Subject: kick-off, long-endurance survey wing

The national land survey and the state forestry agencies map remote ground from hired aeroplanes. They now want their own aircraft and will buy through a framework tender. We are to offer an unarmed electric flying wing for aerial survey, with a camera turret and a landing parachute. Plan for 200 a year.

What the crews need:
- 4.5 hours in the air at an average draw of 250 W, on packs that suit their 18.5 V field chargers.
- Mapping at 70 km/h, and 100 km/h to get home against the wind.
- Up to 2.5 kg of payload, and at most 15 kg at take-off, which is the limit of their catapult. It pulls on two loops of 3 mm cord.
- 3.8 g in flight and when the canopy opens, with a factor of 1.5 to failure.
- The standard survey camera (body 30 mm deep, 40 wide, 44 tall, 190 g) must see all round, and from level to straight down. Its USB socket must stay within reach.
- Landings on stubble and stones must spare the camera. Wind must not drag the aircraft about afterwards, and a wing tip that strikes the ground must not break the main structure.
- Two people carry and rig it. Every piece goes into the agencies' cases, 1,400 × 750 × 270 mm inside.
- Payloads are exchanged in the field without tools, and any spare wing must fit any aircraft, because the depots hold common spares.
- −30 to +40 °C, with showers.

The tender asks for evidence on each point, so tell me plainly what is calculated and what still needs a test.

We have our usual shop: composite lay-up, sheet forming, routing, laser cutting, machining, printing in plastics, sheet metal, painting and electronics assembly. Outside suppliers cover castings, mouldings, carbon sections, motors, servos, batteries and textiles.

# The design

**Four and a half hours is mostly battery**

250 W for 4.5 h is 1,125 Wh. Four 18.5 V packs of 16 Ah hold 4 × 16 × 18.5 = 1,184 Wh and weigh 4 × 1.45 = 5.8 kg, half of the 11.5 kg I plan for take-off. They lie in pairs on either side of the avionics, close to the turret's axis.

The wing has about 1.11 m². At 70 km/h, 11.5 kg needs a lift coefficient of 113 N / (231 Pa × 1.11 m²) = 0.44, well clear of the stall.

**A wing cut to fit the case**

Two half-wings of 1,600 mm would not go into a 1,400 mm case. Four outer pieces would, but they double the joints. I choose a 520 mm centre section and two panels, for a span of 3,200 mm. With its dowel standing out of the root, a panel is 1,600 − 222 = 1,378 mm long.

A 19.9 mm carbon tube joins each panel. At 15 kg, one panel carries about 55 N per g, 0.51 m outboard of the joint. At 5.7 g that is 158 N·m, and the tube's 362 mm³ section modulus gives 437 MPa, with no relief counted for the panel's own weight. The tube is therefore bought with a certificate for 158 N·m. An 8 mm steel dowel sets the incidence.

A tongue on the panel is held by an acetal pin with a 2.5 mm tip. In double shear it lets go at 2 × 4.9 mm² × 55 MPa = 540 N, so a strike that pulls the panel off should cost only a pin. Its knurled head is turned by hand.

**Landing on its back**

The camera ball is 111 mm across and the centre section is about 84 mm deep, so the ball cannot retract for a belly landing. I hang the aircraft upside down under its canopy instead. Ball and fins then point at the sky, and the plain back meets the ground. The antenna post slides 9.5 mm through an O-ring until its cap lies under the crown.

The packs need stopping too. At 4.9 m/s a pair brings ½ × 2.9 × 4.9² = 35 J. A 50 mm strap and two foam pads under the hatch are meant to take this up.

**Propeller in front**

A pusher would move the 0.36 kg motor back by about 0.73 m, and the packs would have to go 45 mm forward to balance it. Only 20 mm lies between them and the front bulkhead. It would also turn beside the parachute door. So the motor sits in the nose, and three carbon blades fold back before landing.

The 11 inch pitch gives 7,000 / 60 × 0.279 = 32.6 m/s at 7,000 rpm, against the 27.8 m/s of 100 km/h. The motor's rated 1.0 N·m is 733 W at that speed. Motor, firewall and controller form one module, which pulls out forward after four screws. Its plug finds its socket between funnelled rails.

**Skins by the thousand**

Each aircraft has 13 large skins, or 2,600 a year. Lay-up would be lighter and stiffer, but it ties up a mould for every cure. I form 0.75 mm polycarbonate and trim it on the router. The form asks for shallow shapes without undercuts. Ribs, webs and bulkheads are laser-cut phenolic laminate with tabs and slots, which locate each other in the jig. Hatch frames, tips and turret shells are too intricate for sheet, and 200 sets do not repay moulds, so they are sintered nylon.

Polycarbonate grows more with heat than the 12 × 1 mm carbon spar caps. I close the panels at 70 °C, so the skins are taut at every lower temperature. At +40 °C this gives at most 30 K × 68e-6 × 2,300 MPa = 4.7 MPa of tension, against about 2.7 MPa of compression at 5.7 g, when the caps see 74 N·m / (41 mm × 12 mm²) = 150 MPa at the joiner's end.

**Elevons without outside fairings**

Each elevon is 814 mm long and about 62 mm deep. At 100 km/h and full deflection, with a hinge coefficient of 0.3, I expect 473 Pa × 0.051 m² × 0.062 m × 0.3 = 0.45 N·m. A 7.5 mm servo arm on a 14 mm horn reduces this to 0.24 N·m at most; the servo is rated at 0.4 and peaks at 1.0. Aramid tape forms the hinge and closes the gap. The servo's tray lies flush in the lower skin and comes out downwards.

At full throw, a stalled servo pushes its rod with 1.0 N·m / 5.2 mm = 192 N. With the elevon up, this puts about 192 N × 7.5 mm / 4.6 mm³ = 313 MPa on the horn's neck. Phenolic laminate bears less than half of that, and a broken horn could bring the aircraft down on someone. So the horns are 1.9 mm aluminium 7075-T6, which yields at about 500 MPa. They are to be proof-loaded at the servo's full 1.0 N·m.

**A turret that leaves no leads behind**

The payload plate sits on two dowels, held by four turn buttons, and eight spring pins make the connections. Nothing has to be unplugged.

Pan and tilt each have a direct motor of 0.1 N·m on two 15 mm bearings. A 0.4 kg drum that is 5 mm out of balance asks for 0.02 N·m, or 0.075 at 3.8 g. Pan turns endlessly through a slip ring, and tilt runs from 0 to 90° between hard stops. The lower pan bearing is pressed onto the bare shaft. The upper one slides on later, so no press force passes through the finished ball.

**Canopy out, then canopy off**

One servo slides a bar from under two catches 170 mm apart, and a spring opens the belly door. A bridle runs through a ring on the canopy. One end carries a triangular plate, and the other forks into two levelling lines to the launch hooks. The plate takes about 63% of the weight, so at 15 kg and 3.8 g it carries 0.63 × 15 × 9.81 × 3.8 = 352 N. A keeper holds its heel and a roller on a swinging arm holds its tip, so this load does not hang on a servo. After touchdown a second servo swings the arm away, the plate tips out and slips through the ring, and the wind takes the canopy alone.

**Supply and leads**

The packs meet on a power board that makes 5, 6 and 12 V. An arming plug in the belly, on top after landing, cuts the motor supply and the backup pack. Wing leads run through rib holes to plugs that mate as the panel slides home. Each wing servo's lead has a loop, so that the tray can drop.

**Building and servicing**

The plate frame is tabbed together with its boards, then bonded into the lower shell. Release, door and spar tube follow, and then the upper shell. Nose module, turret and modem go in from outside. The heavy leads are plugged in through the open back before its lid is screwed on. Panels are closed first and get tray, rod and elevon afterwards, so a tray can come out again to change its servo.

**Check against the memo**

- 4.5 h at 250 W: missed at −30 °C, to be tested in warmer air, and my thinnest margin. Only 59 Wh remains, and 250 W at 70 km/h needs a lift-to-drag ratio near 16 at 11.5 kg, or 18 at 13.2 kg, if the drive is 55% efficient, with turret, fins and a swollen parachute bay in the wind. Packs that have lost more than 5% with age miss it in any air. Cold packs will give less: at −30 °C the 5% in hand is surely gone, and 4.5 h is missed. They must start warm in insulated bays, but 0.17 m² of 10 mm foam, about all there is room for, passes 0.6 W/K, so the packs' 5.8 kJ/K still cools from +20 to about −20 °C in 4.5 h. Cells that store more at the same size and weight are needed too; to be tested cold.
- 18.5 V packs: met on voltage, with 5 cells × 3.7 V; I still have to ask which plug the chargers take.
- 70 km/h: met on lift, as even 15 kg needs a coefficient of only 0.57, against roughly 0.9 at the stall of a reflexed wing. 100 km/h: to be tested.
- 15 kg: missed at full payload with the canopy that it needs, 13.2 − 0.8 + 2.5 + 0.5 = 15.4 kg; to be tested on the scales. I plan 11.5 kg, but the pieces as drawn may come nearer 13.2 kg; a 2.5 kg payload in place of the 0.8 kg turret would then use up nearly the whole limit. The canopy asked for below adds about 0.5 kg, so over 0.4 kg must come out of the airframe, plus whatever its larger bay and the packs' insulation add.
- 2.5 kg payload: at 5.7 g it puts 35 N on each button if it hangs centrally. That squeezes the buttons' 30 N spring washers further, and the plate drops by some tenths of a millimetre; to be proof-loaded.
- 3.8 g with a factor of 1.5: not shown; to be tested, joiner and spar tube first. With both panels loaded, the glued spar tube alone bridges the joiners' inner ends and bears up to 158 N·m / 331 mm³ = 477 MPa, more than the joiner. It is listed without a certificate, so it needs one for 158 N·m, or a thicker wall.
- Catapult cord: met on size, as the hooks open 4.4 mm; their strength is to be tested.
- Camera view: the movement is met, the clear view is missed. Near level, the propeller disc crosses the view ahead, and the fins hide part of it behind. Clearing it means moving both, so I ask the agencies whether they accept these blind sectors.
- USB: to be tried. The socket stands on the camera's board behind a screwed door, but its mouth lies 30 mm inside the ball, and fingers must get the plug in there.
- Rough landing: missed until the canopy is larger, and then to be tested. A 6 m² canopy gives 4.9 m/s only with a drag coefficient near 1.3. At 0.8 the sink rate is 6.2 m/s and a pair of packs brings 56 J; at 15 kg it is 7.1 m/s and 73 J. Crushed packs can burn, so for air at +40 °C the canopy must grow to 2 × 147 / (1.13 × 0.8 × 4.9²) = 13.5 m², and its bay, which 6 m² already fills, to over twice the room. The wing averages only about 40 mm in depth there, with the modem alongside, so the bay must swell out of the wing and will cost drag; the opening load is to be tested.
- Dragging and wing strike: release and shear pin provided; both to be tested. The pin gives way only along the span, so a blow from ahead or square to the wing still loads the joiner, whose design load is 158 N·m / 1.34 m = 118 N at the tip. A blow on one side puts only half that moment into the glued spar tube, 79 N·m / 331 mm³ = 239 MPa against the joiner's 437, so the loose joiner must be the part that breaks, and be changed after every tip strike; whether ribs and panel survive is to be tested.
- Cases: met, against 1,400 × 750 × 270 mm inside. Panels are 1,378 mm long, 534 mm wide and under 100 mm high. The centre section is 741 × 520 mm and under 190 mm high, with propeller and fins off, which takes a spanner and a hex key each time.
- Two people: they share 15 kg at most, once the airframe is lightened; rigging is to be tried.
- Payload exchange without tools: met, as four buttons turn by hand through 90° and the spring pins part by themselves.
- Common wings: jig-built, to be gauged.
- −30 to +40 °C and showers: endurance missed at −30 °C, the rest to be tested. Skins that the sun heats beyond about 50 °C may slacken.
- 200 a year: the processes suit it; not costed.

Two small faults stay open: M2 × 5 screws that look like the M2 × 6 ones, and a 0.4 mm sliver in the turret's rear shell. The screws' holes are 7 mm deep, so M2 × 6 must replace them; the sliver must be thickened or cut away. Each needs a look on the first build.

Not yet in the model below, and holding up its release: canopy with its bay and weight, insulated bays with their new packs, lightened airframe, certified or thicker spar tube, and the two small corrections above. The agencies' answer on the view must also come first.

design.py (build123d, millimetres) builds the pieces and their assembly, and ends with product, the parts list, where each made piece names the folder of its shop programs. Its other words: bodies: what moves as one, the first standing still; joins: how the copies of a body hold; joints: a tree, each at 0 in the pose drawn; stops: copies that meet at the end of a range; loops: pins that close a linkage; followers: pushed along until they touch; springs: their two ends; cables: drawn only; order: each copy with the way it comes from, and how far; show: about six seconds of the product at work; yearly: how many are made in a year; spec: the ratings, loads, sizes and flows of such a product; drives: what moves each axis; tools: tool points with their payload; balances: it walks, flies, swims or balances. Part 1 of 6:

FILE: design.py
"""Supercam S350: an unarmed electric flying wing for aerial survey, with a camera turret and a landing parachute.

X points forward from the turret's axis, Y along the left wing, Z up from the wing datum. Pieces that come
in pairs are drawn for the left side.
"""

import math
from functools import cache

from build123d import *


UP, DOWN = 1, -1
LOW, HIGH = (Align.CENTER, Align.CENTER, Align.MIN), (Align.CENTER, Align.CENTER, Align.MAX)
CUT = Mode.SUBTRACT

# ---------------------------------------------------------------- wing form
ROOT, TIP = 260, 1600
TAIL_X, TAIL_Z = -362, 7.5
# Stations: y, leading edge x and z, height of the back and depth of the belly from the chord line, and reflex of the rear.
CENTRE_ROWS = (-ROOT, 172, -21, 46, 20, 0), (0, 195, -21, 61, 23.5, 0), (ROOT, 172, -21, 46, 20, 0)
PANEL_ROWS = (ROOT, 172, -21, 46, 20, 0), (700, 24, -15.5, 28.5, 13, 4.5), (1150, -127, -10.5, 15.5, 7, 4.2), (TIP, -278, -5.5, 7, 3.2, 0.8)
# Bernstein weights of the aerofoil's two faces, from the nose to the tail.
WEIGHTS = {UP: (2.35, 3.0, 2.2, 2.8, 1.5, 1.0), DOWN: (4.8, 0.5, 4.8, 0.3, 2.8, 1.3)}
SKIN = 0.75
PLATE, THICK_PLATE = 2, 3
BOND = 0.05  # bond line
INSIDE = SKIN + BOND
RIM, RIM_SHARE = 1, 0.12  # the skins' front rims are bevelled to leave a vee for the glue fillet
SEAM, ROOT_GAP, ROUTER_R = 0.3, 0.2, 1.6
NOSE_LAP, NOSE_TAPE_T = 12, 0.3  # the glass tape that laps both skins inside the leading edge
RIB_NOSE = INSIDE + NOSE_LAP + 0.4  # ribs end this far behind the leading edge
TAB_W = 10  # the plates of the frame locate each other by tabs and slots


def spaced(first, last, count):
    return [first + (last - first) * k / (count - 1) for k in range(count)]


def grown(span, more):
    return span[0] - more, span[1] + more


@cache
def station(rows, y):
    """Leading edge x and z, back, belly and reflex at y, on the smooth curve through the rows."""
    shares = [math.prod((y - other[0]) / (row[0] - other[0]) for other in rows if other is not row) for row in rows]
    return [sum(share * row[k] for share, row in zip(shares, rows)) for k in range(1, 6)]


def foil(rows, y, t, side, depth=0.0):
    """x and z of the aerofoil at the chord fraction t squared, depth under its face."""
    nose_x, nose_z, back, belly, reflex = station(rows, y)
    weights, size = WEIGHTS[side], back if side == UP else belly

    def point(t):
        s, n = t * t, len(weights) - 1
        form = t * (1 - s) * sum(w * math.comb(n, k) * s**k * (1 - s) ** (n - k) for k, w in enumerate(weights))
        return nose_x + (TAIL_X - nose_x) * s, nose_z + (TAIL_Z - nose_z) * s - 6.75 * reflex * s * s * (1 - s) + side * (size * form + INSIDE * s)

    (x, z), (x0, z0), (x1, z1) = point(t), point(t - 1e-4), point(t + 1e-4)
    run = math.hypot(x1 - x0, z1 - z0)
    return x - side * depth * (z1 - z0) / run, z + side * depth * (x1 - x0) / run


def crossing(passed, low=0.0, high=1.1):
    """The place between low and high from which passed() is true."""
    for _ in range(24):
        middle = (low + high) / 2
        low, high = (low, middle) if passed(middle) else (middle, high)
    return high


def height(x, y, side, depth=0.0):
    """z of the back or belly at x, y, depth under the face."""
    rows, y = CENTRE_ROWS if abs(y) <= ROOT else PANEL_ROWS, abs(y)
    return foil(rows, y, crossing(lambda t: foil(rows, y, t, side, depth)[0] < x), side, depth)[1]


def middle(x, y):
    return (height(x, y, UP) + height(x, y, DOWN)) / 2


def frame(origin, z_dir, x_dir=(1, 0, 0)):
    z = Vector(z_dir).normalized()
    return Plane(origin, x_dir=Vector(x_dir) - z * Vector(x_dir).dot(z), z_dir=z).location


def on_skin(x, y, side):
    """A place on the outer face, with z pointing out of it."""
    slope_x = height(x + 0.5, y, side) - height(x - 0.5, y, side)
    slope_y = height(x, y + 0.5, side) - height(x, y - 0.5, side)
    return frame((x, y, height(x, y, side)), (-side * slope_x, -side * slope_y, side))


def upright(origin, heading):
    """The place of an upright plate whose x runs along heading and whose y is the height."""
    along = Vector(*heading).normalized()
    return frame(Vector(*origin), along.cross(Vector(0, 0, 1)), along)


def circle_of(radius, count, z=0.0, first=0.0):
    return [Rot(0, 0, first + 360 * k / count) * Pos(radius, 0, z) for k in range(count)]


def corners(x, y, z=0.0):
    return [Pos(a * x, b * y, z) for a in (-1, 1) for b in (-1, 1)]


def on(parents, places):
    return [parent * place for parent in parents for place in places]


FLIP = Rot(180, 0, 0)
TO_LEFT, TO_NOSE = Rot(-90, 0, 0), Rot(0, 90, 0)  # turn z onto +y, onto +x

# ---------------------------------------------------------------- centre section
SHELL_HALF = ROOT - ROOT_GAP
FIN_Y = 257.8
ROOT_RIB_Y = FIN_Y - THICK_PLATE
RIB_INSIDE = ROOT_RIB_Y - THICK_PLATE / 2 - BOND
LONGERON_Y, BAY_RIB_Y, SLEEPER_Y = 67, 147, 236
REAR_WALL_X, FRONT_WALL_X, FORMER_X, BAY_WALL_X = -112, 104, 127, -288
TAB_Z = {"longeron": 8, "bay rib": -10, "bay wall": 7, "rear wall": -10, "front wall": -2, "former": -18}
BAY_WALL_TAB_W, SHELF_TAB_W, TRAY_TAB_XS, SPAR_TAB_W = 6, 20, (-45, 45), 24
SPAR_TUBE, SPAR_TUBE_D, JOINER_D, JOINER_BORE = (-134, 7), 22, 20, 17  # x and z; wrapped carbon tube 22 x 20
DOWEL_AT, DOWEL_TUBE_D, DOWEL_D, DOWEL_L = (118, -5), 10, 8, 80
TUBE_L, JOINER_END, JOINER_SLEEVE_L, RIB_TAIL_X = 512, 599, 339, -344
PLUG_AT, PLUG_SIZE = (-22, 0), (18, 8)  # 6-pole blind-mate connector
TONGUE_AT, TONGUE_W, TONGUE_T, SHEAR_PIN_Y, SHEAR_PIN_D = (28, -20), 14, 1.9, 245, 2.5
ROOT_BLOCK_Z, ROOT_INSERT_L, ROOT_INSERT_SINK = (-11.8, 5), 6, 1.5
SHEAR_PIN_M, SHEAR_PIN_HEAD = 5, (12, 7.5)  # its knurled head is turned by hand from under the belly
VENT_X, VENT_YS, VENT_SIZE = -215, (196, 212, 228, 244), (58, 10)
PITOT_DROOP, PITOT_D, PITOT_L, PITOT_HEAD = 8, 6, 250, (4, 50)
PITOT = Pos(345, 245, -50) * Rot(0, 90 + PITOT_DROOP, 0)
ANTENNA_AT, ANTENNA_TOP, ANTENNA_D, ANTENNA_H, STEM_D = -93, 58, 27, 6, 10
# An O-ring holds the post up; the landing pushes it into the lid, until its cap lies under the crown
POST_SEAT_Z, POST_BOSS_Z, POST_RING_Z, POST_RING, POST_CLIP = 42.5, 35, 38.5, (9.5, 2.5), (8, 16, 1)  # the clip's groove, outside and thickness
POST_TRAVEL, POST_FOOT_Z = ANTENNA_TOP - ANTENNA_H - POST_SEAT_Z, POST_BOSS_Z - 5
# Rounded lead-ins (ISO 3601-2) open the O-ring at the post's foot, and lift it out of the clip's groove
POST_LEAD_ANGLE, POST_LEAD_L, POST_RAMP_L, POST_LEAD_R = 18, 2.5, 1, 0.5
HOOK_BOLTS, HOOK_T, HOOK_SLOT = [(119, -27), (160, -24)], 1.9, (128, 163)
HOOK_Y = LONGERON_Y + (PLATE + HOOK_T) / 2
HOOK_EYE, HOOK_EYE_D, EYE_BEVEL = (153, -43), 3, 0.4  # for a levelling line of the parachute
DRAINS = [(121, 40), (99, 130), (-118, 200)]  # at the low points of the bays
# The rubber bumper's outer edge, from above the nose to where it runs out on the belly.
BUMPER_PATH = [
    (168.5, -9), (175, -14.5), (177.5, -22), (174, -32), (163, -39), (140, -42), (100, -42.3), (40, -39), (-20, -36), (-83, -32.8), (-125, -28.8),
    (-164, -23), (-204, -14.5)
]
BUMPER_W, BUMPER_T, BUMPER_PADS = 5, 4.2, [(-204, -176), (-35, 50), (125, 180)]

FIN_OUTLINE = [(-211, -4.5), (-300.5, -192.5), (-394, -178), (-334, 7), (-270, 13), (-211, 20)]
FIN_RADII = [20, 38, 10, 2, 60, 3]
FIN_BOLTS, FIN_EDGE_R, FIN_SLOT = [(-228, 5), (-280, 5.5)], 1, (-338, -209)

# Battery bays
HATCH_X, HATCH_Y, HATCH_R, LEDGE, SEAL_T = (-105, 96), (73.5, 241), 8, 4, 1
FRAME_DEPTH = SKIN + SEAL_T + 1.5
LATCHES, LATCH_SIZE, LATCH_OFFSET = [on_skin(x, HATCH_Y[1] + 5.1, UP) for x in (-93, 62)], (44, 9), 3.5
HATCH_RIB_X, HATCH_RIB_T, HATCH_BEAM_Y, HATCH_BEAM_DEPTH = -99.6, 1.9, 232, 13
HATCH_TONGUE_X = (HATCH_RIB_X + HATCH_RIB_T / 2 + BOND, 88)
GRIP_X, GRIP_Y, GRIP_DEPTH = (17, 39), (207, 221), 9  # a finger hooks under the hatch's skin in this cup
PACK_SIZE, PACK_YS, RIBBON_SIZE = (180, 76, 48), (116.5, 193.5), (60, 20, 0.5)
TRAY_SLOPE = 3.5
TRAY = Pos(-9.8, 0, -24.6) * Rot(0, TRAY_SLOPE, 0)  # the trays' upper face
TRAY_X, STRAP_W, STRAP_T = (-92, 100), 50, 1.2
CRUSH_XS, CRUSH_YS, CRUSH_T, CRUSH_GAP = (-62, 58), (84, 227), 20, 0.7
SOCKET_Z, SOCKET_YS, XT60_SIZE, XT60_BOLTS = 7, (92, 170), (16, 8.4), (-12.5, 12.5)  # XT60 flanged panel sockets
XT90_SIZE, XT90_BOLTS, SOCKET_FLANGE_T, SOCKET_L = (21, 10.4), (-13.5, 13.5), 2, 12  # XT90 flanged panel socket
ARMING_AT, ARMING_SINK, ARMING_RECESS = (143, 212), 5, (35, 14)  # outside, in the belly, which lies uppermost after a landing
ARMING_SKIN = on_skin(*ARMING_AT, DOWN) * Rot(0, 0, 90)
ARMING = ARMING_SKIN * Pos(0, 0, -ARMING_SINK)
ARMING_HOLES, ARMING_HOLE_SIZE = {"former": (-18.5, 12), "longeron": (ARMING_AT[0], -3)}, (23, 12.5)  # they pass an XT90 plug

# Avionics
AVIONICS = Pos(-81, 0, 0)  # the shelves' upper faces
POWER = Pos(86, 0, -24)
SHELF_W, BOARD_T, DAMPER_H, SPACER_H = 52, 1.6, 8, 8
AUTOPILOT_SIZE, AUTOPILOT_HOLES = (50, 104), corners(21, 48)
POWER_SIZE, POWER_HOLES = (50, 126), [*corners(21, 59), Pos(21, -31.5), Pos(21, 31.5)]
MODEM_SIZE, DIPOLE_SIZE, LOCATOR_SIZE, BACKUP_SIZE, CONTROLLER_SIZE = (38, 66, 11), (56, 14, 1), (42, 26, 10), (84, 29, 10.5), (58, 26, 12)
COMPASS_SIZE = (20, 7, 4)
# The modem is screwed, on heat-sink paste, to an aluminium plate in the belly, which sheds its 4 W at 11 K over the air in flight
MODEM_BAY, MODEM_PLATE_SIZE, MODEM_PLATE_T = on_skin(-172, 205, DOWN), (54, 88), 1.52
MODEM_SEAT = MODEM_BAY * FLIP * Pos(0, 0, MODEM_PLATE_T)  # the plate's inner face
MODEM_AT, MODEM_BOLTS, MODEM_PLATE_BOLTS, HOOD_WALL = Pos(-3, 0), corners(15, 29), corners(21, 39.5), 1.2
# An upright dipole on each fin's inner face sees the ground all round; its lead is taped to the fin and plugs into the belly
DIPOLE, COAX_SOCKET, COAX_SOCKET_D = frame((-315, FIN_Y - THICK_PLATE / 2 - BOND, -88), (0, -1, 0), (0, 0, 1)), on_skin(-255, 244, DOWN), 5
LID_X, LID_HALF, LID_T, LID_LEDGE = (-109.5, 116), 64.5, 1.2, 3.5  # the flush lid of the avionics bay
LID_SEAT = LID_T + SEAL_T
LID_SCREWS = [on_skin(x, side * 57.5, UP) for side in (1, -1) for x in (-88, -28, 32, 88)]
LID_INSERTS = [place * Pos(0, 0, -LID_SEAT) for place in LID_SCREWS]
# Where the plugs stand on the boards.
HEADER_H, XT60_PINS, XT90_PINS = 16, (7.2, 4.5), (11, 6)  # upright XT60 and XT90 board headers: pitch and hole of their pins
PACK_HEADERS = [Pos(16, side * y) * Rot(0, 0, 180) for side in (1, -1) for y in (50, 40)]
ARMING_HEADER, DRIVE_HEADER = Pos(14.5, ARMING_HOLES["former"][0]) * Rot(0, 0, 90), Pos(14.5, 17) * Rot(0, 0, -90)  # one male, one female
HEADERS = [*((place, XT60_PINS) for place in PACK_HEADERS), (ARMING_HEADER, XT90_PINS), (DRIVE_HEADER, XT90_PINS)]
PLUG_H = {"pack": 12, "arming": 15, "drive": 13}
POWER_PORTS = {"controller": (2, 50), "autopilot": (-20.5, 48), "servos": (-19.5, 35.5), "payload": (-20, -50), "backup": (-19, -38)}
AUTOPILOT_PORTS = {
    "power": (20.5, 28), "payload": (20.5, -13), "locator": (20.5, -32), "modem": (8, 46), "heater": (-8, 46), "air": (6, 33),
    "antenna": (-9, 0), "servos": (2, -45), "compass": (-20.5, -33), "service": (-20.5, 33),
    "left wing": (-12, 33), "release": (-17, 19), "latch": (-17, -19), "right wing": (-12, -33),
}
GIMBAL_PORTS = {"power": (28.5, -22), "data": (-28.5, -24), "video": (-28.5, -12), "pan": (-28.5, 0), "ring": (0, 38)}
CAMERA_PORTS, CAMERA_LEAD_HOLE, ENCODER_PORT = {"ring": (0, 10), "camera": (5, -9), "pictures": (0, 0.5)}, (-7, -9), (0, -10)
LEAD_HOLE, WING_LEAD_AT, MODEM_LEAD_AT, REAR_HOLE_AT, ROOT_HOLE_Y, SHELF_HOLE_Y = (120, 13), (-119.5, 24), (-132, 26), (29, 25), 242, 57

# ---------------------------------------------------------------- nose and propeller; z runs along the thrust line
DOWNTHRUST = 6.7
NOSE = Pos(238.5, 0, -21.3) * Rot(0, 90 + DOWNTHRUST, 0) * Rot(0, 0, 180)
SLEEVE_D, SLEEVE_BORE, SLEEVE_L = 56, 53, 86
STUB_ROWS = [(-88, 58, 28), (-68, 50, 28), (-50, 37, 27.8), (-36, 30, 27.6), (-22, 27.8, 27.5), (-7, 27.5, 27.5)]  # z, half width, half height
STUB_TONGUES = {UP: (35.5, 41), DOWN: (36.3, 30)}  # half axes in plan; the rims are blunt
DUCT_HALF, DUCT_Z, DUCT_X, NOSE_NOTCH_X = 20, (-32, 0), 125, 178
DUCT_WALL, OUTLET_X, OUTLET_HALF = 2, (129.5, 138.5), 16  # the cooling air and the rain in it leave through the belly
FIREWALL_Z, FIREWALL_T = 35, 9
SLEEVE_SCREWS = [Rot(0, 0, 45 + 90 * k) * Pos(SLEEVE_D / 2, 0, FIREWALL_Z + FIREWALL_T / 2) * TO_NOSE for k in range(4)]
MOTOR_Z, MOTOR_D, MOTOR_L, BELL_L, MOTOR_SHAFT_D = FIREWALL_Z + FIREWALL_T, 46, 57.5, 6.5, 6
MOTOR_BOLTS = circle_of(12.5, 4, first=45)  # four M3 on a 25 circle
AIR_HOLES, AIR_HOLE_D = circle_of(18.5, 4), 11
# Motor, firewall, sled and controller are wired on the bench, and go in as one; the sled's plug mates with a socket in the duct's end
SLED_X, SLED_HALF, SLED_WALL, SLED_FOOT = (-13, -1), 15, 1.8, 3
SLED_BOLTS, CONTROLLER_Z, PHASE_YS, PHASE_PIN = [Pos(-10, y) for y in (-18.5, 18.5)], -37, (-7, 0, 7), (4, 8)
DOCK_Z, DOCK_FLANGE_Z, DOCK_GUIDE_L = -101, 5, 29
DOCK = NOSE * Pos(sum(SLED_X) / 2, 0, DOCK_Z) * Rot(0, 0, -90)  # the socket's mouth
DRIVER_Z, DRIVER_D, DRIVER_L, STUD_D, STUD_L = MOTOR_Z + MOTOR_L, 24, 19.5, 8, 20.5
SET_SCREW_Z, SHAFT_FLAT_L = 7, 4.4
SET_SCREWS = [Rot(0, 0, a) * Pos(MOTOR_SHAFT_D / 2 - 0.5 + 8, 0, SET_SCREW_Z) * TO_NOSE for a in (0, 180)]
HUB_T, HUB_R, HUB_ARM_W, HUB_BOSS_R, HUB_WASHER_T = 8, 28, 16, 12, 3
DRIVE_PIN, DRIVE_PIN_SEAT = Pos(-8.5, 0, 0), 2.97
PIVOT_R, BLADE_ROOT_W, BLADE_HEEL = 24, 8, 4.6  # 8 mm folding blade root with a 3 mm pivot
FOLDS = (91.4, 85.2, 81)  # the hub has no folded stop: each blade comes to lie on the nose or the wing, 30 or more under the crown
BLADE_PIN_D, BLADE_PIN_L, BLADE_PIN_SHANK = 3, 21, 15.5
PROP = NOSE * Rot(0, 0, 5)
HUB = PROP * Pos(0, 0, DRIVER_Z + DRIVER_L)
PIVOTS, BLADE_POSE = circle_of(PIVOT_R, 3, HUB_T / 2), (3.5, 0, 0)
PIVOT_SCREW = Pos(0, -HUB_ARM_W / 2, 0) * Rot(90, 0, 0)
# Blade sections: distance from the pivot, forward set, chord, thickness, pitch angle.
NECK_ROWS = [(3, 0.5, 4.6, 4.4, 0), (7, 3.5, 5.5, 4.6, 10), (12, 7, 13, 4, 24), (18, 9.5, 21, 3.6, 29)]
BLADE_ROWS = [
    NECK_ROWS[-1], (53, 10, 27, 3.2, 29), (89, 10, 29, 2.8, 21.5), (125, 10, 25, 2.2, 16.5), (161, 10, 18, 1.6, 13.5), (196, 10, 4, 0.8, 11.5)
]

# ---------------------------------------------------------------- wing panels
PANEL_START, PANEL_END = ROOT + ROOT_GAP, 1588
PANEL_RIB_Y = PANEL_START + THICK_PLATE / 2
DOWEL_RIB_Y = 298
SPAR_ENDS = ((-50, ROOT), (-325, TIP))
# Carbon caps carry the bending; stringers halve the upper skin's bays and the flat rear bay of the lower skin.
# The panels are closed with polyurethane adhesive in a jig at 70 C. The caps then hold the skins taut, at 6 MPa at 20 C and 11.5 at -30 C, and
# warmth never puts them in compression
CAP_W, CAP_T, STRINGER_DEPTH = 12, 1, {UP: 6, DOWN: 4}
CAP_DEPTH = INSIDE + CAP_T + BOND
SPAR_SPAN = (PANEL_RIB_Y + THICK_PLATE / 2 + 0.25, PANEL_END - 10)
ELEVON_SPAN, ELEVON_GAP = (604, 1421), 1.5
HINGE_ENDS = [Vector(x, y, height(x, y, UP, SKIN)) for x, y in zip((-282, -317), ELEVON_SPAN)]
HINGE_WAY = (HINGE_ENDS[1] - HINGE_ENDS[0]).normalized()
RIB_YS = [430, 570, ELEVON_SPAN[0] - 3, 850, 1090, 1260, ELEVON_SPAN[1] + 3]
FRONT_STRINGER_ENDS, REAR_STRINGER_ENDS = ((45, ROOT), (-175, RIB_YS[4])), ((-162, ROOT), (-262, RIB_YS[4]))
REAR_WEB_AHEAD, ELEVON_WEB_BEHIND, LOWER_GAP, TAPE_W, TAPE_T = 4.5, 8.5, 6.5, 16, 0.2
ROD_Y, HORN_L, HORN_T, SERVO_ARM_L, SERVO_AXIS, SERVO_THROW = 1182, 14, 1.9, 7.5, (99.5, -5.5), 46
TRAY_SCREWS = [on_skin(x, y, UP) for x, y in ((-163, 1125), (-184, 1195))]
TRAY_RIM, SERVO_ROOF, SERVO_TILT, SERVO_LUG_YS = 5, 2.3, 8, [(1152, 1162), (1192, 1202)]
TRAY_FOOT_SCREWS = [on_skin(x, y, DOWN) * Pos(0, 0, -1.9) for x, y in ((-208, 1134), (-220, 1197))]
TRAY_FOOT = 3.3  # from under these screws' heads to the frame
SKIN_GAIN = 0.04  # the formed and painted skin stands this much higher under the upper screws' heads
TRAY_GUSSET = 6  # in the frame's front corners, with a socket for each of the tray's posts
SERVO_OPENING = [(-153, 1117), (-181, 1204), (-226, 1204), (-222, 1150), (-205, 1117)]
TRAY_RIBS = [(1124, 1126), (1148, 1150), (1172, 1177)]
# To change a servo, the cover comes off, the clevis is unclipped and drawn back by the elevon, and the tray drops on its lead's loop
ROD_COVER_X, ROD_COVER_Y, ROD_WINDOW_Y, ROD_COVER_T = (-214, -192), (1172, 1202.5), (1179.3, 1195.5), 1.8
ROD_COVER_SCREWS, SERVO_PLUG_SIZE = [on_skin(sum(ROD_COVER_X) / 2, y, DOWN) for y in grown(ROD_COVER_Y, -3.6)], (9, 5.4)
ROD_SLOT_L, ROD_SLOT_W, CLEVIS_L, CLEVIS_PIN_D = 54, 7, 12, 1.5
LIGHT_L = 6


def along(ends, y):
    """x of the straight line through two (x, y) ends."""
    (x0, y0, *_), (x1, y1, *_) = ends
    return x0 + (x1 - x0) * (y - y0) / (y1 - y0)


def hinge_at(y):
    """A place on the elevon's hinge line, with y along it."""
    origin = HINGE_ENDS[0] + HINGE_WAY * ((y - ELEVON_SPAN[0]) / HINGE_WAY.Y)
    forward = HINGE_WAY.cross(Vector(0, 0, 1))
    return frame(origin, forward.cross(HINGE_WAY), forward)


LINKAGE = hinge_at(ROD_Y)
WING_SERVO = LINKAGE * Pos(SERVO_AXIS[0], -7, SERVO_AXIS[1]) * Rot(0, SERVO_TILT, 0) * TO_LEFT
WING_SERVO_LUGS, WING_SERVO_PORT = [Pos(-10, 0, 1.5), Pos(26, 0, 0) * FLIP], Pos(10, 0, -32) * FLIP
ARM_PIN, HORN_PIN = Vector(SERVO_AXIS[0], 0, SERVO_AXIS[1] - SERVO_ARM_L), Vector(0, 0, -HORN_L)

# ---------------------------------------------------------------- turret, about the ball's centre
BALL = Pos(0, 0, -66.5)
BALL_R, BALL_WALL, DRUM_HALF, TILT = 55.5, 1.8, 29, 64
DRUM = BALL * Rot(0, TILT, 0)  # x is the line of sight
HOOD_ROWS, HOOD_SHIFT = [(47, 28.5), (60, 20)], (3.2, 0, 5.7)
WINDOW_X, WINDOW_D, WINDOW_T = 50.5, 36.6, 2
CAMERA_X, CAMERA_SIZE = -14, (30, 40, 44)
CAMERA_BOLTS, CAMERA_POSTS = corners(17, 15), corners(31, 12)
CAMERA_BOARD_SIZE, SMALL_BOARD_T, USB_SIZE = (41, 38), 1, (9, 3.2, 9)
DATA_DOOR_D, DATA_DOOR_T = 44, 2.2  # in the drum's back, over the camera's USB socket
DATA_DOOR_SCREWS = [Rot(0, angle - 90, 0) * Pos(0, 0, BALL_R - 0.05) for angle in (-18, 18)]
DATA_DOOR_INSERTS = [place * Pos(0, 0, -DATA_DOOR_T - 0.2) for place in DATA_DOOR_SCREWS]
TRUNNION_Y, TRUNNION_FLANGE_D, TRUNNION_BOLTS = 25.5, 34, circle_of(13, 4, 2, 45)
ARM_Y, COVER_Y, PAD_Y = 30, 33.2, 34.5
COVER_SCREWS = circle_of(40.5, 4, 36.5)
STOP_SCREWS, STOP_SWEEP = [Pos(x, 44, COVER_Y) for x in (-7.4, 7.4)], (-104, 14)
TILT_BOLTS, PAN_BOLTS = circle_of(25.2, 3, first=90), circle_of(27, 4, first=45)
TILT_FLOOR, ENCODER_BOLTS = 38, circle_of(16.8, 2)
YOKE_Z, YOKE_T, YOKE_D, YOKE_BOLTS, CABLE_X, CABLE_WAY = 60, 2.5, 86, corners(15, 34), 8, 7.2
YOKE_WINDOWS, YOKE_WINDOW_D = circle_of(27, 2), 22
DECK_Z, PAN_FLOOR, PAN_TOP = 78.5, 81, 98.5
GIMBAL_SIZE, GIMBAL_BOLTS = (66, 88), circle_of(22, 4, first=45)
BEARING_6802, BEARING_683 = (15, 17.9, 24, 5), (3, 4.3, 7, 3)  # bore, inner ring, outside, width
PAN_BEARINGS, TILT_BEARING_Y = (66, 74), 31
STATOR_D, STATOR_L, ROTOR_L = 40, 8, 10
WELL_R, WELL_WALL, RING_R = 52, 1.6, 58
WELL_SCREWS = circle_of(55, 6, -PLATE)
PAYLOAD_HALF, BUTTON_AT = (88, 60), (93, 40)
PAYLOAD_RISE = [height(x, BUTTON_AT[1], DOWN) for x in (-PAYLOAD_HALF[0], PAYLOAD_HALF[0])]
PAYLOAD = Pos(0, 0, sum(PAYLOAD_RISE) / 2) * Rot(0, math.degrees(math.atan2(PAYLOAD_RISE[0] - PAYLOAD_RISE[1], 2 * PAYLOAD_HALF[0])), 0)
BUTTONS = [on_skin(a * BUTTON_AT[0], b * BUTTON_AT[1], DOWN) * Rot(0, 0, 90 + 90 * a) for a in (-1, 1) for b in (-1, 1)]
PAYLOAD_DOWELS = [Pos(80, 52, 0), Pos(-80, -20, 0)]  # a slot and a hole locate the plate on them, one way round only
DOWEL_HOLE_D, DOWEL_SLOT_PLAY, PAYLOAD_SEAM = 3.2, 0.8, 0.6
# Spring pins on the frame meet pads on the plate, so that the turret comes out with no lead to undo
CONTACTS, CONTACT_SIZE, CONTACT_GAP = PAYLOAD * Pos(-74, -40, PLATE + BOND), (8, 22, 7), 1.5
LEAD_GUIDE = Rot(0, 0, 215) * Pos(WELL_R + WELL_WALL, 0, 58)  # an eye on the well holds the turret's leads
BUTTON_T, BUTTON_X, BUTTON_W, BUTTON_FLOAT = 1.9, (-10, 14.5), 8, 0.1  # the formed skin comes out up to 0.1 thicker, and takes up the float
RING_GAP, WASHER_T = 0.7, 0.5  # curved spring washers are squeezed to this gap, and press the latches on their seats
PLUNGER_D, PLUNGER_L, PLUNGER_SINK, PLUNGER_BALL_D, PLUNGER_STROKE, DETENT_D = 4, 5, 0.25, 3, 0.8, 2.2
LATCH_DETENT, BUTTON_DETENT, BUTTON_STOP, BUTTON_STOP_D = Pos(8, 0, 0), Pos(-7, 0, 0), Pos(-5.5, 5.5, 0), 3
BUSH_D, BUSH_L = 4, 4  # the screws clamp these bushes, and the latches turn on them
BUSH_SEAT = BUSH_L - RING_GAP - BUTTON_T - BUTTON_FLOAT

# ---------------------------------------------------------------- parachute bay and line release
DOOR_X, DOOR_HALF, RAIL_DEPTH = (-280, -118), 150, 2.2
DOOR_OPEN = 180  # the air lays the door flat on the belly, out of the canopy's way
DOOR_HINGE = Pos(DOOR_X[0], 0, height(DOOR_X[0], 0, DOWN, -0.4))  # below the skin, so that the open door bears on the trailing edge
KNUCKLE_R, KNUCKLE_Y, LUG_Y, DOOR_PIN_D, DOOR_PIN_L = 2.8, (8.5, 41.6), (42, 50), 2, 100
DOOR_RIB_X, DOOR_RIB_DEPTH, DOOR_RIB_W = (DOOR_X[0] + 15, DOOR_X[1] - LEDGE - 1), 7.5, 3
DOOR_SPAR_SIZE, DOOR_LINTEL_HALF, DOOR_LINTEL_DEPTH = (6, 276, 3), 141, 3.4  # carbon strips: flat under the latch bar, on edge at the hinge
DOOR_SPARS = [
    Pos(x + way * width / 2, 0, height(x + way * width / 2 - width / 2, DOOR_SPAR_SIZE[1] / 2, DOWN, RAIL_DEPTH) + tall / 2) * Rot(0, turn, 0)
    for x, way, (width, _, tall), turn in ((DOOR_RIB_X[1] - 0.1, -1, DOOR_SPAR_SIZE, 0), (DOOR_RIB_X[0] + 0.1, 1, DOOR_SPAR_SIZE[::-1], 90))
]
LINE_SLOT = (-190, DOOR_HALF)  # where the levelling lines enter the bay
RELEASE = Pos(SPAR_TUBE[0], 0, SPAR_TUBE[1] - SPAR_TUBE_D / 2 - 0.2)  # the base's upper face, under the spar tube
BASE_X, BASE_HALF, BASE_T = (-28, 20.8), 75, 4
SADDLE_YS, SADDLE_W, SADDLE_LEG_X, SADDLE_FOOT = (-15, 32.5), 8, 17.2, 6
SADDLE_BOLTS = [Pos(x, y, -BASE_T) * FLIP for x in (-SADDLE_LEG_X, SADDLE_LEG_X) for y in SADDLE_YS]
KEY_WAYS = [RELEASE * bolt for bolt in SADDLE_BOLTS[2:]]  # a hex key reaches the front screws through the door's frame
SERVO_X, LATCH_Y, RELEASE_Y = -19, -30, 59
BAY_SERVOS = [Pos(SERVO_X, y, 0) * Rot(0, 0, 90) * FLIP for y in (LATCH_Y, RELEASE_Y)]
BAY_SERVO_BODY, BAY_SERVO_LUGS = (-17.5, 5.5, 6), [Pos(x, 0, -2) * FLIP for x in (-20, 8)]
CRANK_L, CRANK_Z, RELEASE_SWING, LATCH_SWING = 12, -8.8, 29, 54
# One servo slides a bar from under two catches, which stand where the door's front edge sags least.
CATCH_X, CATCH_YS, CATCH_W, CATCH_POST, CATCH_LIP = DOOR_RIB_X[1] - DOOR_SPAR_SIZE[0] - 0.15, (-85, 85), 8, 4.5, 2.5
LATCH_PIN = (Pos(SERVO_X, LATCH_Y, CRANK_Z) * Rot(0, 0, LATCH_SWING / 2) * Pos(CRANK_L, 0, 0)).position
BAR_PIN, BAR_TRAVEL = LATCH_PIN + Vector(0.7, -32, 0), 2 * (LATCH_PIN.Y - LATCH_Y)
BAR_X, BAR_Z, BAR_T, BAR_PLAY = (-120, -113.5), RELEASE.position.Z + CRANK_Z, 1.9, 0.15
BAR_GUIDES, BAR_GUIDE_D = [Pos(-117.8, y, BAR_Z + BAR_T / 2 + BAR_PLAY) for y in CATCH_YS], 4.6
BAR_EYE, BAR_EYE_D, BAR_WASHER = (RELEASE * Pos(BAR_PIN)).position, CLEVIS_PIN_D + 0.1, (8, 2.7, 0.8)
PIVOT_WASHER_T, PIVOT_PLAY = 0.8, 0.1  # the play is set at the pivot screw and kept by its lock nut
SWING = Pos(SERVO_X, 20, -BASE_T - PIVOT_WASHER_T)  # the lock arm's pivot, on its upper face
SWING_T, SWING_L, LOCK_ARM_W, SWING_LUG, SWING_PIN_D = 5.4, 17, 9, (12.5, 7), 4
SWING_TAIL, SWING_LIMIT = 8, 40  # the tail meets a screw's head 8 degrees before the link's dead centre
SWING_STOP = Pos(0, 0, PIVOT_WASHER_T) * SWING * Rot(0, 0, SWING_LIMIT) * Pos(-6.5, -LOCK_ARM_W / 2 - 1.9, 0) * FLIP
BRIDLE_OUTLINE, BRIDLE_T, BRIDLE_EYES, BRIDLE_EYE_D = [(-15, -8), (15, -8), (0, 30)], 1.9, [(-3.8, -2), (3.8, -2)], 3.5
RECESS_DEPTH, RECESS_DRAFT = 2.2, 45  # the freed plate rides up the recess's walls
HEEL_WINDOW = (-14.5, 14.5), (-9.2, 1.5)  # its heel swings through this as it tips over the keeper
KEEPER_T, KEEPER_LAP, KEEPER_BOLTS = 3.04, 2, [Pos(x, -13.5, -BASE_T) for x in (-7, 7)]

# Turned pieces as (diameter, z), outside and inside, along rising z.
SLEEVE_PROFILE = [
    (SLEEVE_D - 1, 0), (SLEEVE_D, 0.5), (SLEEVE_D, SLEEVE_L - 0.7), (SLEEVE_D - 1.4, SLEEVE_L)
], [(SLEEVE_BORE + 0.6, 0), (SLEEVE_BORE, 0.3), (SLEEVE_BORE, SLEEVE_L)]
FIREWALL_D = SLEEVE_BORE - 0.06
FIREWALL_PROFILE = [(FIREWALL_D - 1, 0), (FIREWALL_D, 0.5), (FIREWALL_D, FIREWALL_T - 0.5), (FIREWALL_D - 1, FIREWALL_T)], [(12, 0), (12, FIREWALL_T)]
DRIVER_PROFILE = [
    (DRIVER_D - 1, 0), (DRIVER_D, 0.5), (DRIVER_D, DRIVER_L - 0.5), (DRIVER_D - 1, DRIVER_L), (STUD_D, DRIVER_L), (STUD_D, DRIVER_L + STUD_L - 0.8),
    (STUD_D - 1.6, DRIVER_L + STUD_L)
], []
DRIVER_BORE_L, DRIVER_THREAD = 14.5, (DRIVER_L + HUB_T + 0.5, DRIVER_L + STUD_L)
HUB_WASHER_PROFILE = [(22, 0), (22, 1.2), (15, HUB_WASHER_T)], [(8.2, 0), (8.2, HUB_WASHER_T)]
JOURNAL_D, SEAT_D, SHOULDER_D, LIP_D, SPIGOT_D = 15.01, 24.04, 17.5, 21.5, 29.8  # 6802 bearings: k6 journals, seats for retaining compound
TRUNNION_FOOT = [
    (TRUNNION_FLANGE_D - 0.6, 0), (TRUNNION_FLANGE_D, 0.3), (TRUNNION_FLANGE_D, 2), (SHOULDER_D, 2), (SHOULDER_D, TILT_BEARING_Y - TRUNNION_Y),
    (JOURNAL_D, TILT_BEARING_Y - TRUNNION_Y)
]
DRIVE_TRUNNION_PROFILE = [*TRUNNION_FOOT, (JOURNAL_D, 20), (JOURNAL_D - 1, 20.5)], [(9, 0), (9, 20.5)]
IDLE_TRUNNION_PROFILE = [*TRUNNION_FOOT, (JOURNAL_D, 11.5), (JOURNAL_D - 1, 12)], [(5, 0), (5, 9.5), (6.1, 9.5), (6.1, 12)]
TILT_HOUSING_PROFILE = (
    [(SPIGOT_D - 1, ARM_Y), (SPIGOT_D, ARM_Y + 0.5), (SPIGOT_D, PAD_Y), (56, PAD_Y), (56, PAD_Y + 2), (44, PAD_Y + 2), (44, 45.5), (43, 46)],
    [
        (24.8, ARM_Y), (SEAT_D, ARM_Y + 0.4), (SEAT_D, 36), (LIP_D, 36), (LIP_D, TILT_FLOOR), (STATOR_D, TILT_FLOOR), (STATOR_D, 45.6),
        (STATOR_D + 0.8, 46)
    ],
)
PAN_HOUSING_PROFILE = (
    [(SPIGOT_D - 1, 65), (SPIGOT_D, 65.5), (SPIGOT_D, DECK_Z), (60, DECK_Z), (60, DECK_Z + 2), (48, DECK_Z + 2), (48, PAN_TOP)],
    [
        (24.8, 65), (SEAT_D, 65.4), (SEAT_D, 71), (LIP_D, 71), (LIP_D, 74), (SEAT_D, 74), (SEAT_D, PAN_FLOOR - 0.4), (24.8, PAN_FLOOR),
        (STATOR_D, PAN_FLOOR), (STATOR_D, PAN_TOP - 0.3), (STATOR_D + 0.6, PAN_TOP)
    ],
)
PAN_NUT_Z, PAN_THREAD, SLIP_RING_D = PAN_BEARINGS[1] + 5 + ROTOR_L, (88, 97), 7.9
# The lower pan bearing is pressed onto the bare shaft; the upper one slides on, and the nut clamps it
PAN_PRESS_L, PAN_SLIDE_D = BEARING_6802[3] + 0.5, BEARING_6802[0] - 0.03
PAN_SHAFT_PROFILE = (
    [
        (YOKE_D - 0.6, YOKE_Z), (YOKE_D, YOKE_Z + 0.3), (YOKE_D, YOKE_Z + YOKE_T), (SHOULDER_D, YOKE_Z + YOKE_T), (SHOULDER_D, PAN_BEARINGS[0]),
        (JOURNAL_D, PAN_BEARINGS[0]), (JOURNAL_D, PAN_BEARINGS[0] + PAN_PRESS_L), (PAN_SLIDE_D, PAN_BEARINGS[0] + PAN_PRESS_L + 0.5),
        (PAN_SLIDE_D, 85.5), (PAN_SLIDE_D - 1, 86), (12, 86), (12, PAN_THREAD[1] - 0.6), (10.8, PAN_THREAD[1])
    ],
    [(11, YOKE_Z), (8.4, YOKE_Z + 1.3), (8.4, PAN_THREAD[1])],
)
PAN_SPACER_L = PAN_BEARINGS[1] - PAN_BEARINGS[0] - BEARING_6802[3]  # the nut clamps the inner rings on this, and not through the balls
PAN_SPACER_PROFILE = [(SHOULDER_D, 0), (SHOULDER_D, PAN_SPACER_L)], [(JOURNAL_D + 0.09, 0), (JOURNAL_D + 0.09, PAN_SPACER_L)]
PAN_MAGNET = (20, 12.1, 2.5)
# The pin's plain tip shears at 540 N; the rest then unscrews, and the new pin pushes the stub out.
SHEAR_PIN_L, SHEAR_PIN_THREAD = ROOT_BLOCK_Z[1] - ROOT_BLOCK_Z[0], (-6.5, -1.3)
SHEAR_PIN_PROFILE = [
    (SHEAR_PIN_D - 1, -SHEAR_PIN_L), (SHEAR_PIN_D, 1 - SHEAR_PIN_L), (SHEAR_PIN_D, SHEAR_PIN_THREAD[0]), (SHEAR_PIN_M - 1, SHEAR_PIN_THREAD[0]),
    (SHEAR_PIN_M, SHEAR_PIN_THREAD[0] + 0.5), (SHEAR_PIN_M, 0), (SHEAR_PIN_HEAD[0], 0), (SHEAR_PIN_HEAD[0], SHEAR_PIN_HEAD[1] - 0.5),
    (SHEAR_PIN_HEAD[0] - 1, SHEAR_PIN_HEAD[1])
], []


# ================================================================ curves, sketches and features that several pieces share
FOIL_STEPS = [(k / 24) ** 1.2 for k in range(25)]
CENTRE_SPAN, PANEL_SPAN = spaced(-SHELL_HALF, SHELL_HALF, 9), spaced(PANEL_START, PANEL_END, 9)


def foil_curve(rows, y, side, depth=0.0, bevelled=False):
    """One face of the aerofoil, from the nose or from the top of its bevel to the tail."""
    _, nose_z, back, belly, _ = station(rows, y)
    size = RIM_SHARE * (back if side == UP else belly)
    rim = RIM * math.tanh(size / RIM)
    start = crossing(lambda t: side * (foil(rows, y, t, side, depth)[1] - nose_z) > rim, 0, 0.3) if bevelled else 0
    points = [foil(rows, y, start + (1 - start) * t, side, depth) for t in FOIL_STEPS]
    return Edge.make_spline([Vector(x, y, z) for x, z in points], parameters=FOIL_STEPS)


def band(first, second):
    """The face between two curves that run the same way."""
    ends = [Edge.make_line(first @ t, second @ t) for t in (1, 0) if (first @ t - second @ t).length > 1e-6]
    return Face(Wire([first, ends[0], second, *ends[1:]]))


def skin_sections(rows, span, side, bevelled=True):
    return [band(foil_curve(rows, y, side), foil_curve(rows, y, side, SKIN, bevelled)) for y in span]


def wing_sections(rows, span, depth=0.0):
    return [band(foil_curve(rows, y, UP, depth), foil_curve(rows, y, DOWN, depth)) for y in span]


def patch_sections(xs, ys, first, second):
    """Sections of what lies between two (side, depth) levels over a rectangle; xs may depend on y."""
    def level(y, side, depth):
        stops = spaced(*(xs(y) if callable(xs) else xs), 9)
        return Edge.make_spline([Vector(x, y, height(x, y, side, depth)) for x in stops], parameters=list(range(9)))

    return [band(level(y, *first), level(y, *second)) for y in spaced(*ys, 5)]


def nose_tape(rows, span):
    """Laid wet into the leading edge; with the bonded trailing edge it closes the torsion box."""
    def lap(y, depth):
        nose = foil(rows, y, 0, UP, INSIDE)
        ends = {side: crossing(lambda t: math.dist(foil(rows, y, t, side, INSIDE), nose) > NOSE_LAP, 0, 0.6) for side in (UP, DOWN)}
        points = [foil(rows, y, ends[side] * abs(k) / 10, side, depth) for k in range(-10, 11) for side in [UP if k < 0 else DOWN]]
        return Edge.make_spline([Vector(x, y, z) for x, z in points], parameters=list(range(21)))

    with BuildPart() as part:
        loft([band(lap(y, INSIDE), lap(y, INSIDE + NOSE_TAPE_T)) for y in spaced(*span, 9)])
    return part.part


def oblong(xs, ys, radius=0.0, more=0.0):
    """A rectangle between two x and two y, larger by more all round."""
    (x0, x1), (y0, y1) = grown(xs, more), grown(ys, more)
    with BuildSketch() as sketch:
        with Locations(((x0 + x1) / 2, (y0 + y1) / 2)):
            RectangleRounded(x1 - x0, y1 - y0, radius + more) if radius else Rectangle(x1 - x0, y1 - y0)
    return sketch.sketch


def rounded_polygon(points, radii, more=0.0):
    with BuildSketch() as sketch:
        Polygon(*points, align=None)
        for point, radius in zip(points, radii):
            if radius:
                fillet(sketch.vertices().sort_by_distance(point)[0], radius)
        if more:
            offset(amount=more)
    face = sketch.face()
    return face if face.normal_at().Z > 0 else -face


def centred(centre, size, radius=0.0, more=0.0):
    return oblong(*(grown((at, at), length / 2) for at, length in zip(centre, size)), radius, more)


def plan_of(places):
    return [(place.position.X, place.position.Y) for place in places]


def discs(centres, diameter):
    with BuildSketch() as sketch:
        with Locations(*centres):
            Circle(diameter / 2)
    return sketch.sketch


def web_outline(place, first, last, thickness=PLATE, nose=False, levels=((UP, INSIDE), (DOWN, INSIDE))):
    """An upright plate's outline between two (side, depth) levels, from first to last along its x."""
    def level(u, side, depth):
        spots = [(place * Pos(u, 0, w)).position for w in (-thickness / 2, thickness / 2)]
        return side * min(side * height(spot.X, spot.Y, side, depth) for spot in spots)

    stops = [first + (last - first) * (1 - (1 - t) ** 2 if nose else t) for t in spaced(0, 1, 21 if nose else 11)]
    face = band(*(Edge.make_spline([Vector(u, level(u, *edge)) for u in stops]) for edge in levels))
    return face if face.normal_at().Z > 0 else -face


def tab(into, way, z, width=TAB_W, thickness=PLATE):
    """A tab that points along way through the plate whose middle lies at into; it ends just under the far face."""
    return centred((into - way * (0.5 + BOND), z), (thickness + 1, width))


def slot_for(centre, size):
    """The opening for a tab or a socket of that size."""
    return centred(centre, size, more=0.1)


def lightening(place, stops, share=0.6):
    """Round holes half way between the skins; they also pass the cables and the cooling air."""
    with BuildSketch() as sketch:
        for u in stops:
            spot = (place * Pos(u, 0, 0)).position
            with Locations((u, middle(spot.X, spot.Y))):
                Circle(round(share * (height(spot.X, spot.Y, UP) - height(spot.X, spot.Y, DOWN))) / 2)
    return sketch.sketch


def rib_at(y):
    return upright((0, y), (1, 0))


def wall_at(x):
    return upright((x, 0), (0, 1))


def nose_of(y, back=4):
    return station(CENTRE_ROWS if y <= ROOT else PANEL_ROWS, y)[0] - back


def through(*sketches, mode=CUT):
    """Cuts plan outlines through the piece in hand, or keeps what lies inside them."""
    for sketch in sketches:
        extrude(sketch, 120, both=True, mode=mode)


def bore(places, diameter, depth, above=0.0, mode=CUT):
    """Holes, or bosses, down the z of each place."""
    with Locations(*[place * Pos(0, 0, above) for place in places]):
        Cylinder(diameter / 2, depth + above, align=HIGH, mode=mode)

def block(xs, ys, zs, place=Location(), mode=Mode.ADD):
    with Locations(place * Pos(sum(xs) / 2, sum(ys) / 2, sum(zs) / 2)):
        Box(*(abs(b - a) for a, b in (xs, ys, zs)), mode=mode)


def half_section(outside, inside=()):
    """The section of a round piece from its (diameter, z) outlines."""
    inside = inside or [(0, outside[0][1]), (0, outside[-1][1])]
    return Face(Wire.make_polygon([(d / 2, 0, z) for d, z in [*outside, *reversed(inside)]]))


def tube(outside, inside, z0, z1):
    return half_section([(outside, z0), (outside, z1)], [(inside, z0), (inside, z1)])


def round_piece(*sections):
    with BuildPart() as part:
        for section in sections:
            revolve(section, Axis.Z)
    return part.part


def flat_piece(outline, *openings, thickness=PLATE, tabs=()):
    """A plate about z = 0, with its tabs and openings."""
    with BuildPart() as part:
        for sketch in (outline, *tabs):
            extrude(sketch, thickness / 2, both=True)
        through(*openings)
    return part.part


def countersink(places, diameter, head):
    """A clearance hole and a 90 degree seat down the z of each place."""
    bore(places, diameter, 4, 1)
    with Locations(*[place * Pos(0, 0, 0.5) for place in places]):
        Cone(0.1, head / 2 + 0.5, head / 2 + 0.4, align=HIGH, mode=CUT)


def eyed(piece, centres, diameter):
    """A plate with eyes for cord, bevelled on both faces."""
    half = piece.bounding_box().max.Z
    eye = half_section([(diameter + 2 * EYE_BEVEL, -half), (diameter, EYE_BEVEL - half), (diameter, half - EYE_BEVEL), (diameter + 2 * EYE_BEVEL, half)])
    with BuildPart() as part:
        add(piece)
        with Locations(*centres):
            add(round_piece(eye), mode=CUT)
    return part.part


def boxed_unit(length, width, depth, radius=2):
    with BuildPart() as part:
        extrude(oblong((-length / 2, length / 2), (-width / 2, width / 2), radius), depth)
    return part.part


def other_hand(piece):
    with BuildPart() as part:
        mirror(piece, Plane.XZ)
    return part.part


def mirrored(sketch):
    return sketch.mirror(Plane.XZ)


# ================================================================ centre section
def lid_outline(more=0.0):
    return oblong(LID_X, (-LID_HALF, LID_HALF), HATCH_R, more)


def upper_shell_openings():
    hatch = oblong(HATCH_X, HATCH_Y, HATCH_R, SEAM)
    vents = [centred((VENT_X, y), VENT_SIZE, 4) for y in VENT_YS]
    left = [discs(plan_of([*LATCHES, *(place * LATCH_DETENT for place in LATCHES)]), BUSH_D + 0.4), *vents, hatch]
    return [lid_outline(SEAM), *left, *map(mirrored, left), nose_notch()]


def nose_notch():
    return oblong((NOSE_NOTCH_X, 205), (-DUCT_HALF, DUCT_HALF), ROUTER_R + 1.6, SEAM)


def payload_outline(more=0.0):
    return oblong((-PAYLOAD_HALF[0], PAYLOAD_HALF[0]), (-PAYLOAD_HALF[1], PAYLOAD_HALF[1]), 8, more)


def door_outline(more=0.0):
    return oblong(DOOR_X, (-DOOR_HALF, DOOR_HALF), 8, more)


def door_hinge_slot():
    return oblong(grown((DOOR_X[0], DOOR_X[0]), KNUCKLE_R + 0.4), (-LUG_Y[1] - 4, LUG_Y[1] + 4), KNUCKLE_R + 0.38)


def line_slot():
    return oblong(grown((LINE_SLOT[0],) * 2, 1.8), grown((LINE_SLOT[1],) * 2, LEDGE + 0.2), ROUTER_R)


def outlet_outline(more=0.0):
    return oblong(OUTLET_X, (-OUTLET_HALF, OUTLET_HALF), 2, more)


def lower_shell_openings():
    slots = [oblong(HOOK_SLOT, (HOOK_Y - 1.8, HOOK_Y + 1.8), ROUTER_R), oblong(FIN_SLOT, (FIN_Y - 1.7, ROOT + 4), ROUTER_R)]
    slots += [discs(DRAINS, 3.6), discs([(TONGUE_AT[0], SHEAR_PIN_Y)], SHEAR_PIN_HEAD[0] + 1), line_slot()]
    slots.append(discs(plan_of([COAX_SOCKET]), COAX_SOCKET_D + 0.4))
    buttons = discs(plan_of([*BUTTONS, *(place * BUTTON_DETENT for place in BUTTONS)]), BUSH_D + 0.4)
    stops = discs(plan_of([place * BUTTON_STOP for place in BUTTONS]), BUTTON_STOP_D + 0.8)
    singles = [discs(plan_of(KEY_WAYS), 3.6), outlet_outline(), centred(ARMING_AT, ARMING_RECESS[::-1], 2)]
    covers = [centred(*plan_of([MODEM_BAY]), MODEM_PLATE_SIZE, 4, SEAM), payload_outline(PAYLOAD_SEAM), door_outline(SEAM)]
    return [buttons, stops, *slots, *map(mirrored, slots), *singles, door_hinge_slot(), *covers, nose_notch()]


def make_upper_shell():
    with BuildPart() as part:
        loft(skin_sections(CENTRE_ROWS, CENTRE_SPAN, UP, bevelled=False))
        through(*upper_shell_openings())
    return part.part


def make_lower_shell():
    with BuildPart() as part:
        loft(skin_sections(CENTRE_ROWS, CENTRE_SPAN, DOWN))
        through(*lower_shell_openings())
        bore([PITOT], PITOT_D + 0.2, PITOT_L)
    return part.part


@cache
def make_left_centre_tape():
    return nose_tape(CENTRE_ROWS, (DUCT_HALF + 2, PITOT.position.Y - PITOT_D))


def make_right_centre_tape():
    return other_hand(make_left_centre_tape())


def tube_holes():
    return discs([SPAR_TUBE], SPAR_TUBE_D + 0.1), discs([DOWEL_AT], DOWEL_TUBE_D + 0.1)


def tray_slots():
    centres = [(TRAY * Pos(x, 0, -THICK_PLATE / 2)).position for x in TRAY_TAB_XS]
    return [Pos(centre.X, centre.Z) * Rot(0, 0, -TRAY_SLOPE) * slot_for((0, 0), (SHELF_TAB_W, THICK_PLATE)) for centre in centres]


def root_openings():
    """For the wing plug and the retaining tongue."""
    tongue = oblong(*(grown((at, at), size / 2 + 0.15) for at, size in zip(TONGUE_AT, (TONGUE_W, TONGUE_T))))
    return slot_for(PLUG_AT, PLUG_SIZE), tongue


def make_root_rib():
    place = rib_at(ROOT_RIB_Y)
    outline = web_outline(place, RIB_TAIL_X, nose_of(ROOT), THICK_PLATE, nose=True)
    slots = [slot_for((x, TAB_Z[wall]), (PLATE, TAB_W)) for x, wall in ((REAR_WALL_X, "rear wall"), (FRONT_WALL_X, "front wall"))]
    holes = lightening(place, (-185, -70, 68), 0.55)
    return flat_piece(outline, *tube_holes(), *root_openings(), *slots, holes, discs(FIN_BOLTS, 3.4), thickness=THICK_PLATE)


def make_longeron():
    outline = web_outline(rib_at(LONGERON_Y), REAR_WALL_X + PLATE / 2 + BOND, nose_of(LONGERON_Y, RIB_NOSE), nose=True)
    holes = discs([LEAD_HOLE], 20), discs([(-30, 14)], 44), discs([(26, 12)], 36), discs([(72, 8)], 34), discs(HOOK_BOLTS, 3.4)
    slots = [slot_for((shelf.position.X, shelf.position.Z - PLATE / 2), (SHELF_TAB_W, PLATE)) for shelf in (AVIONICS, POWER)]
    slots += [slot_for((x, TAB_Z[wall]), (PLATE, TAB_W)) for x, wall in ((FRONT_WALL_X, "front wall"), (FORMER_X, "former"))]
    arming = centred(ARMING_HOLES["longeron"], ARMING_HOLE_SIZE, 2)
    return flat_piece(outline, tube_holes()[1], *holes, arming, *slots, *tray_slots(), tabs=[tab(REAR_WALL_X, -1, TAB_Z["longeron"])])


def make_rear_bulkhead():
    place = wall_at(REAR_WALL_X)
    holes = [(side * y, z) for side in (-1, 1) for y, z in (REAR_HOLE_AT, (190, 20))]
    slots = [slot_for((side * y, TAB_Z[plate]), (PLATE, TAB_W)) for side in (-1, 1) for y, plate in ((LONGERON_Y, "longeron"), (BAY_RIB_Y, "bay rib"))]
    return flat_piece(
        web_outline(place, -RIB_INSIDE, RIB_INSIDE), lightening(place, (-ROOT_HOLE_Y, ROOT_HOLE_Y), 0.3), discs(holes, 18), *slots,
        tabs=[tab(side * ROOT_RIB_Y, side, TAB_Z["rear wall"], thickness=THICK_PLATE) for side in (-1, 1)]
    )


def make_front_bulkhead():
    outline = web_outline(wall_at(FRONT_WALL_X), LONGERON_Y + PLATE / 2 + BOND, RIB_INSIDE)
    sockets = [slot_for((y, SOCKET_Z), XT60_SIZE) for y in SOCKET_YS]
    bolts = discs([(y + bolt, SOCKET_Z) for y in SOCKET_YS for bolt in XT60_BOLTS], 2.7)
    rise = (PITOT.position.X - FRONT_WALL_X) * math.tan(math.radians(PITOT_DROOP))
    pitot = centred((PITOT.position.Y, PITOT.position.Z + rise), (PITOT_D + 0.1, PITOT_D + 0.4), PITOT_D / 2)
    tabs = [tab(LONGERON_Y, -1, TAB_Z["front wall"]), tab(ROOT_RIB_Y, 1, TAB_Z["front wall"], thickness=THICK_PLATE)]
    return flat_piece(outline, *sockets, bolts, pitot, discs([(y, -6) for y in (131, 210)], 36), tabs=tabs)


def duct_outline(more=0.0):
    return oblong((-DUCT_HALF, DUCT_HALF), DUCT_Z, 4, more)


def make_nose_former():
    half = LONGERON_Y - PLATE / 2 - BOND
    holes = discs([(y, -8) for y in (-44, 44)], 26), centred(ARMING_HOLES["former"], ARMING_HOLE_SIZE, 2)
    tabs = [tab(side * LONGERON_Y, side, TAB_Z["former"]) for side in (-1, 1)]
    return flat_piece(web_outline(wall_at(FORMER_X), -half, half), duct_outline(0.1), *holes, tabs=tabs)


def make_bay_rib():
    """It stands on the door's frame, flush with the opening, so that the canopy meets no ledge."""
    place = rib_at(BAY_RIB_Y)
    sill = web_outline(place, DOOR_X[0] - 7, REAR_WALL_X, levels=((DOWN, RAIL_DEPTH + BOND), (DOWN, -2)))
    line = centred((LINE_SLOT[0], height(LINE_SLOT[0], BAY_RIB_Y, DOWN)), (4, 13), 1.5)
    return flat_piece(
        web_outline(place, RIB_TAIL_X, REAR_WALL_X - PLATE / 2 - BOND), sill, line, discs([SPAR_TUBE], SPAR_TUBE_D + 0.3),
        discs([WING_LEAD_AT, MODEM_LEAD_AT], 8), slot_for((BAY_WALL_X, TAB_Z["bay wall"]), (PLATE, BAY_WALL_TAB_W)),
        tabs=[tab(REAR_WALL_X, 1, TAB_Z["bay rib"])]
    )


def make_bay_wall():
    half = BAY_RIB_Y - PLATE / 2 - BOND
    tabs = [tab(side * BAY_RIB_Y, side, TAB_Z["bay wall"], BAY_WALL_TAB_W) for side in (-1, 1)]
    return flat_piece(web_outline(wall_at(BAY_WALL_X), -half, half), tabs=tabs)


def make_sleeper():
    """The low rib that carries a battery tray's outer edge."""
    with BuildPart() as part:
        extrude(web_outline(rib_at(SLEEPER_Y), REAR_WALL_X + PLATE / 2 + BOND, FRONT_WALL_X - PLATE / 2 - BOND), PLATE / 2, both=True)
        block((-130, 130), (-9, 9), (6, 100), rib_at(0).inverse() * TRAY, CUT)
        through(*tray_slots())
    return part.part


def side_tab(x, into, way):
    """The tab of a tray or shelf, which points along y."""
    return Rot(0, 0, 90) * tab(into, way, -x, SHELF_TAB_W)
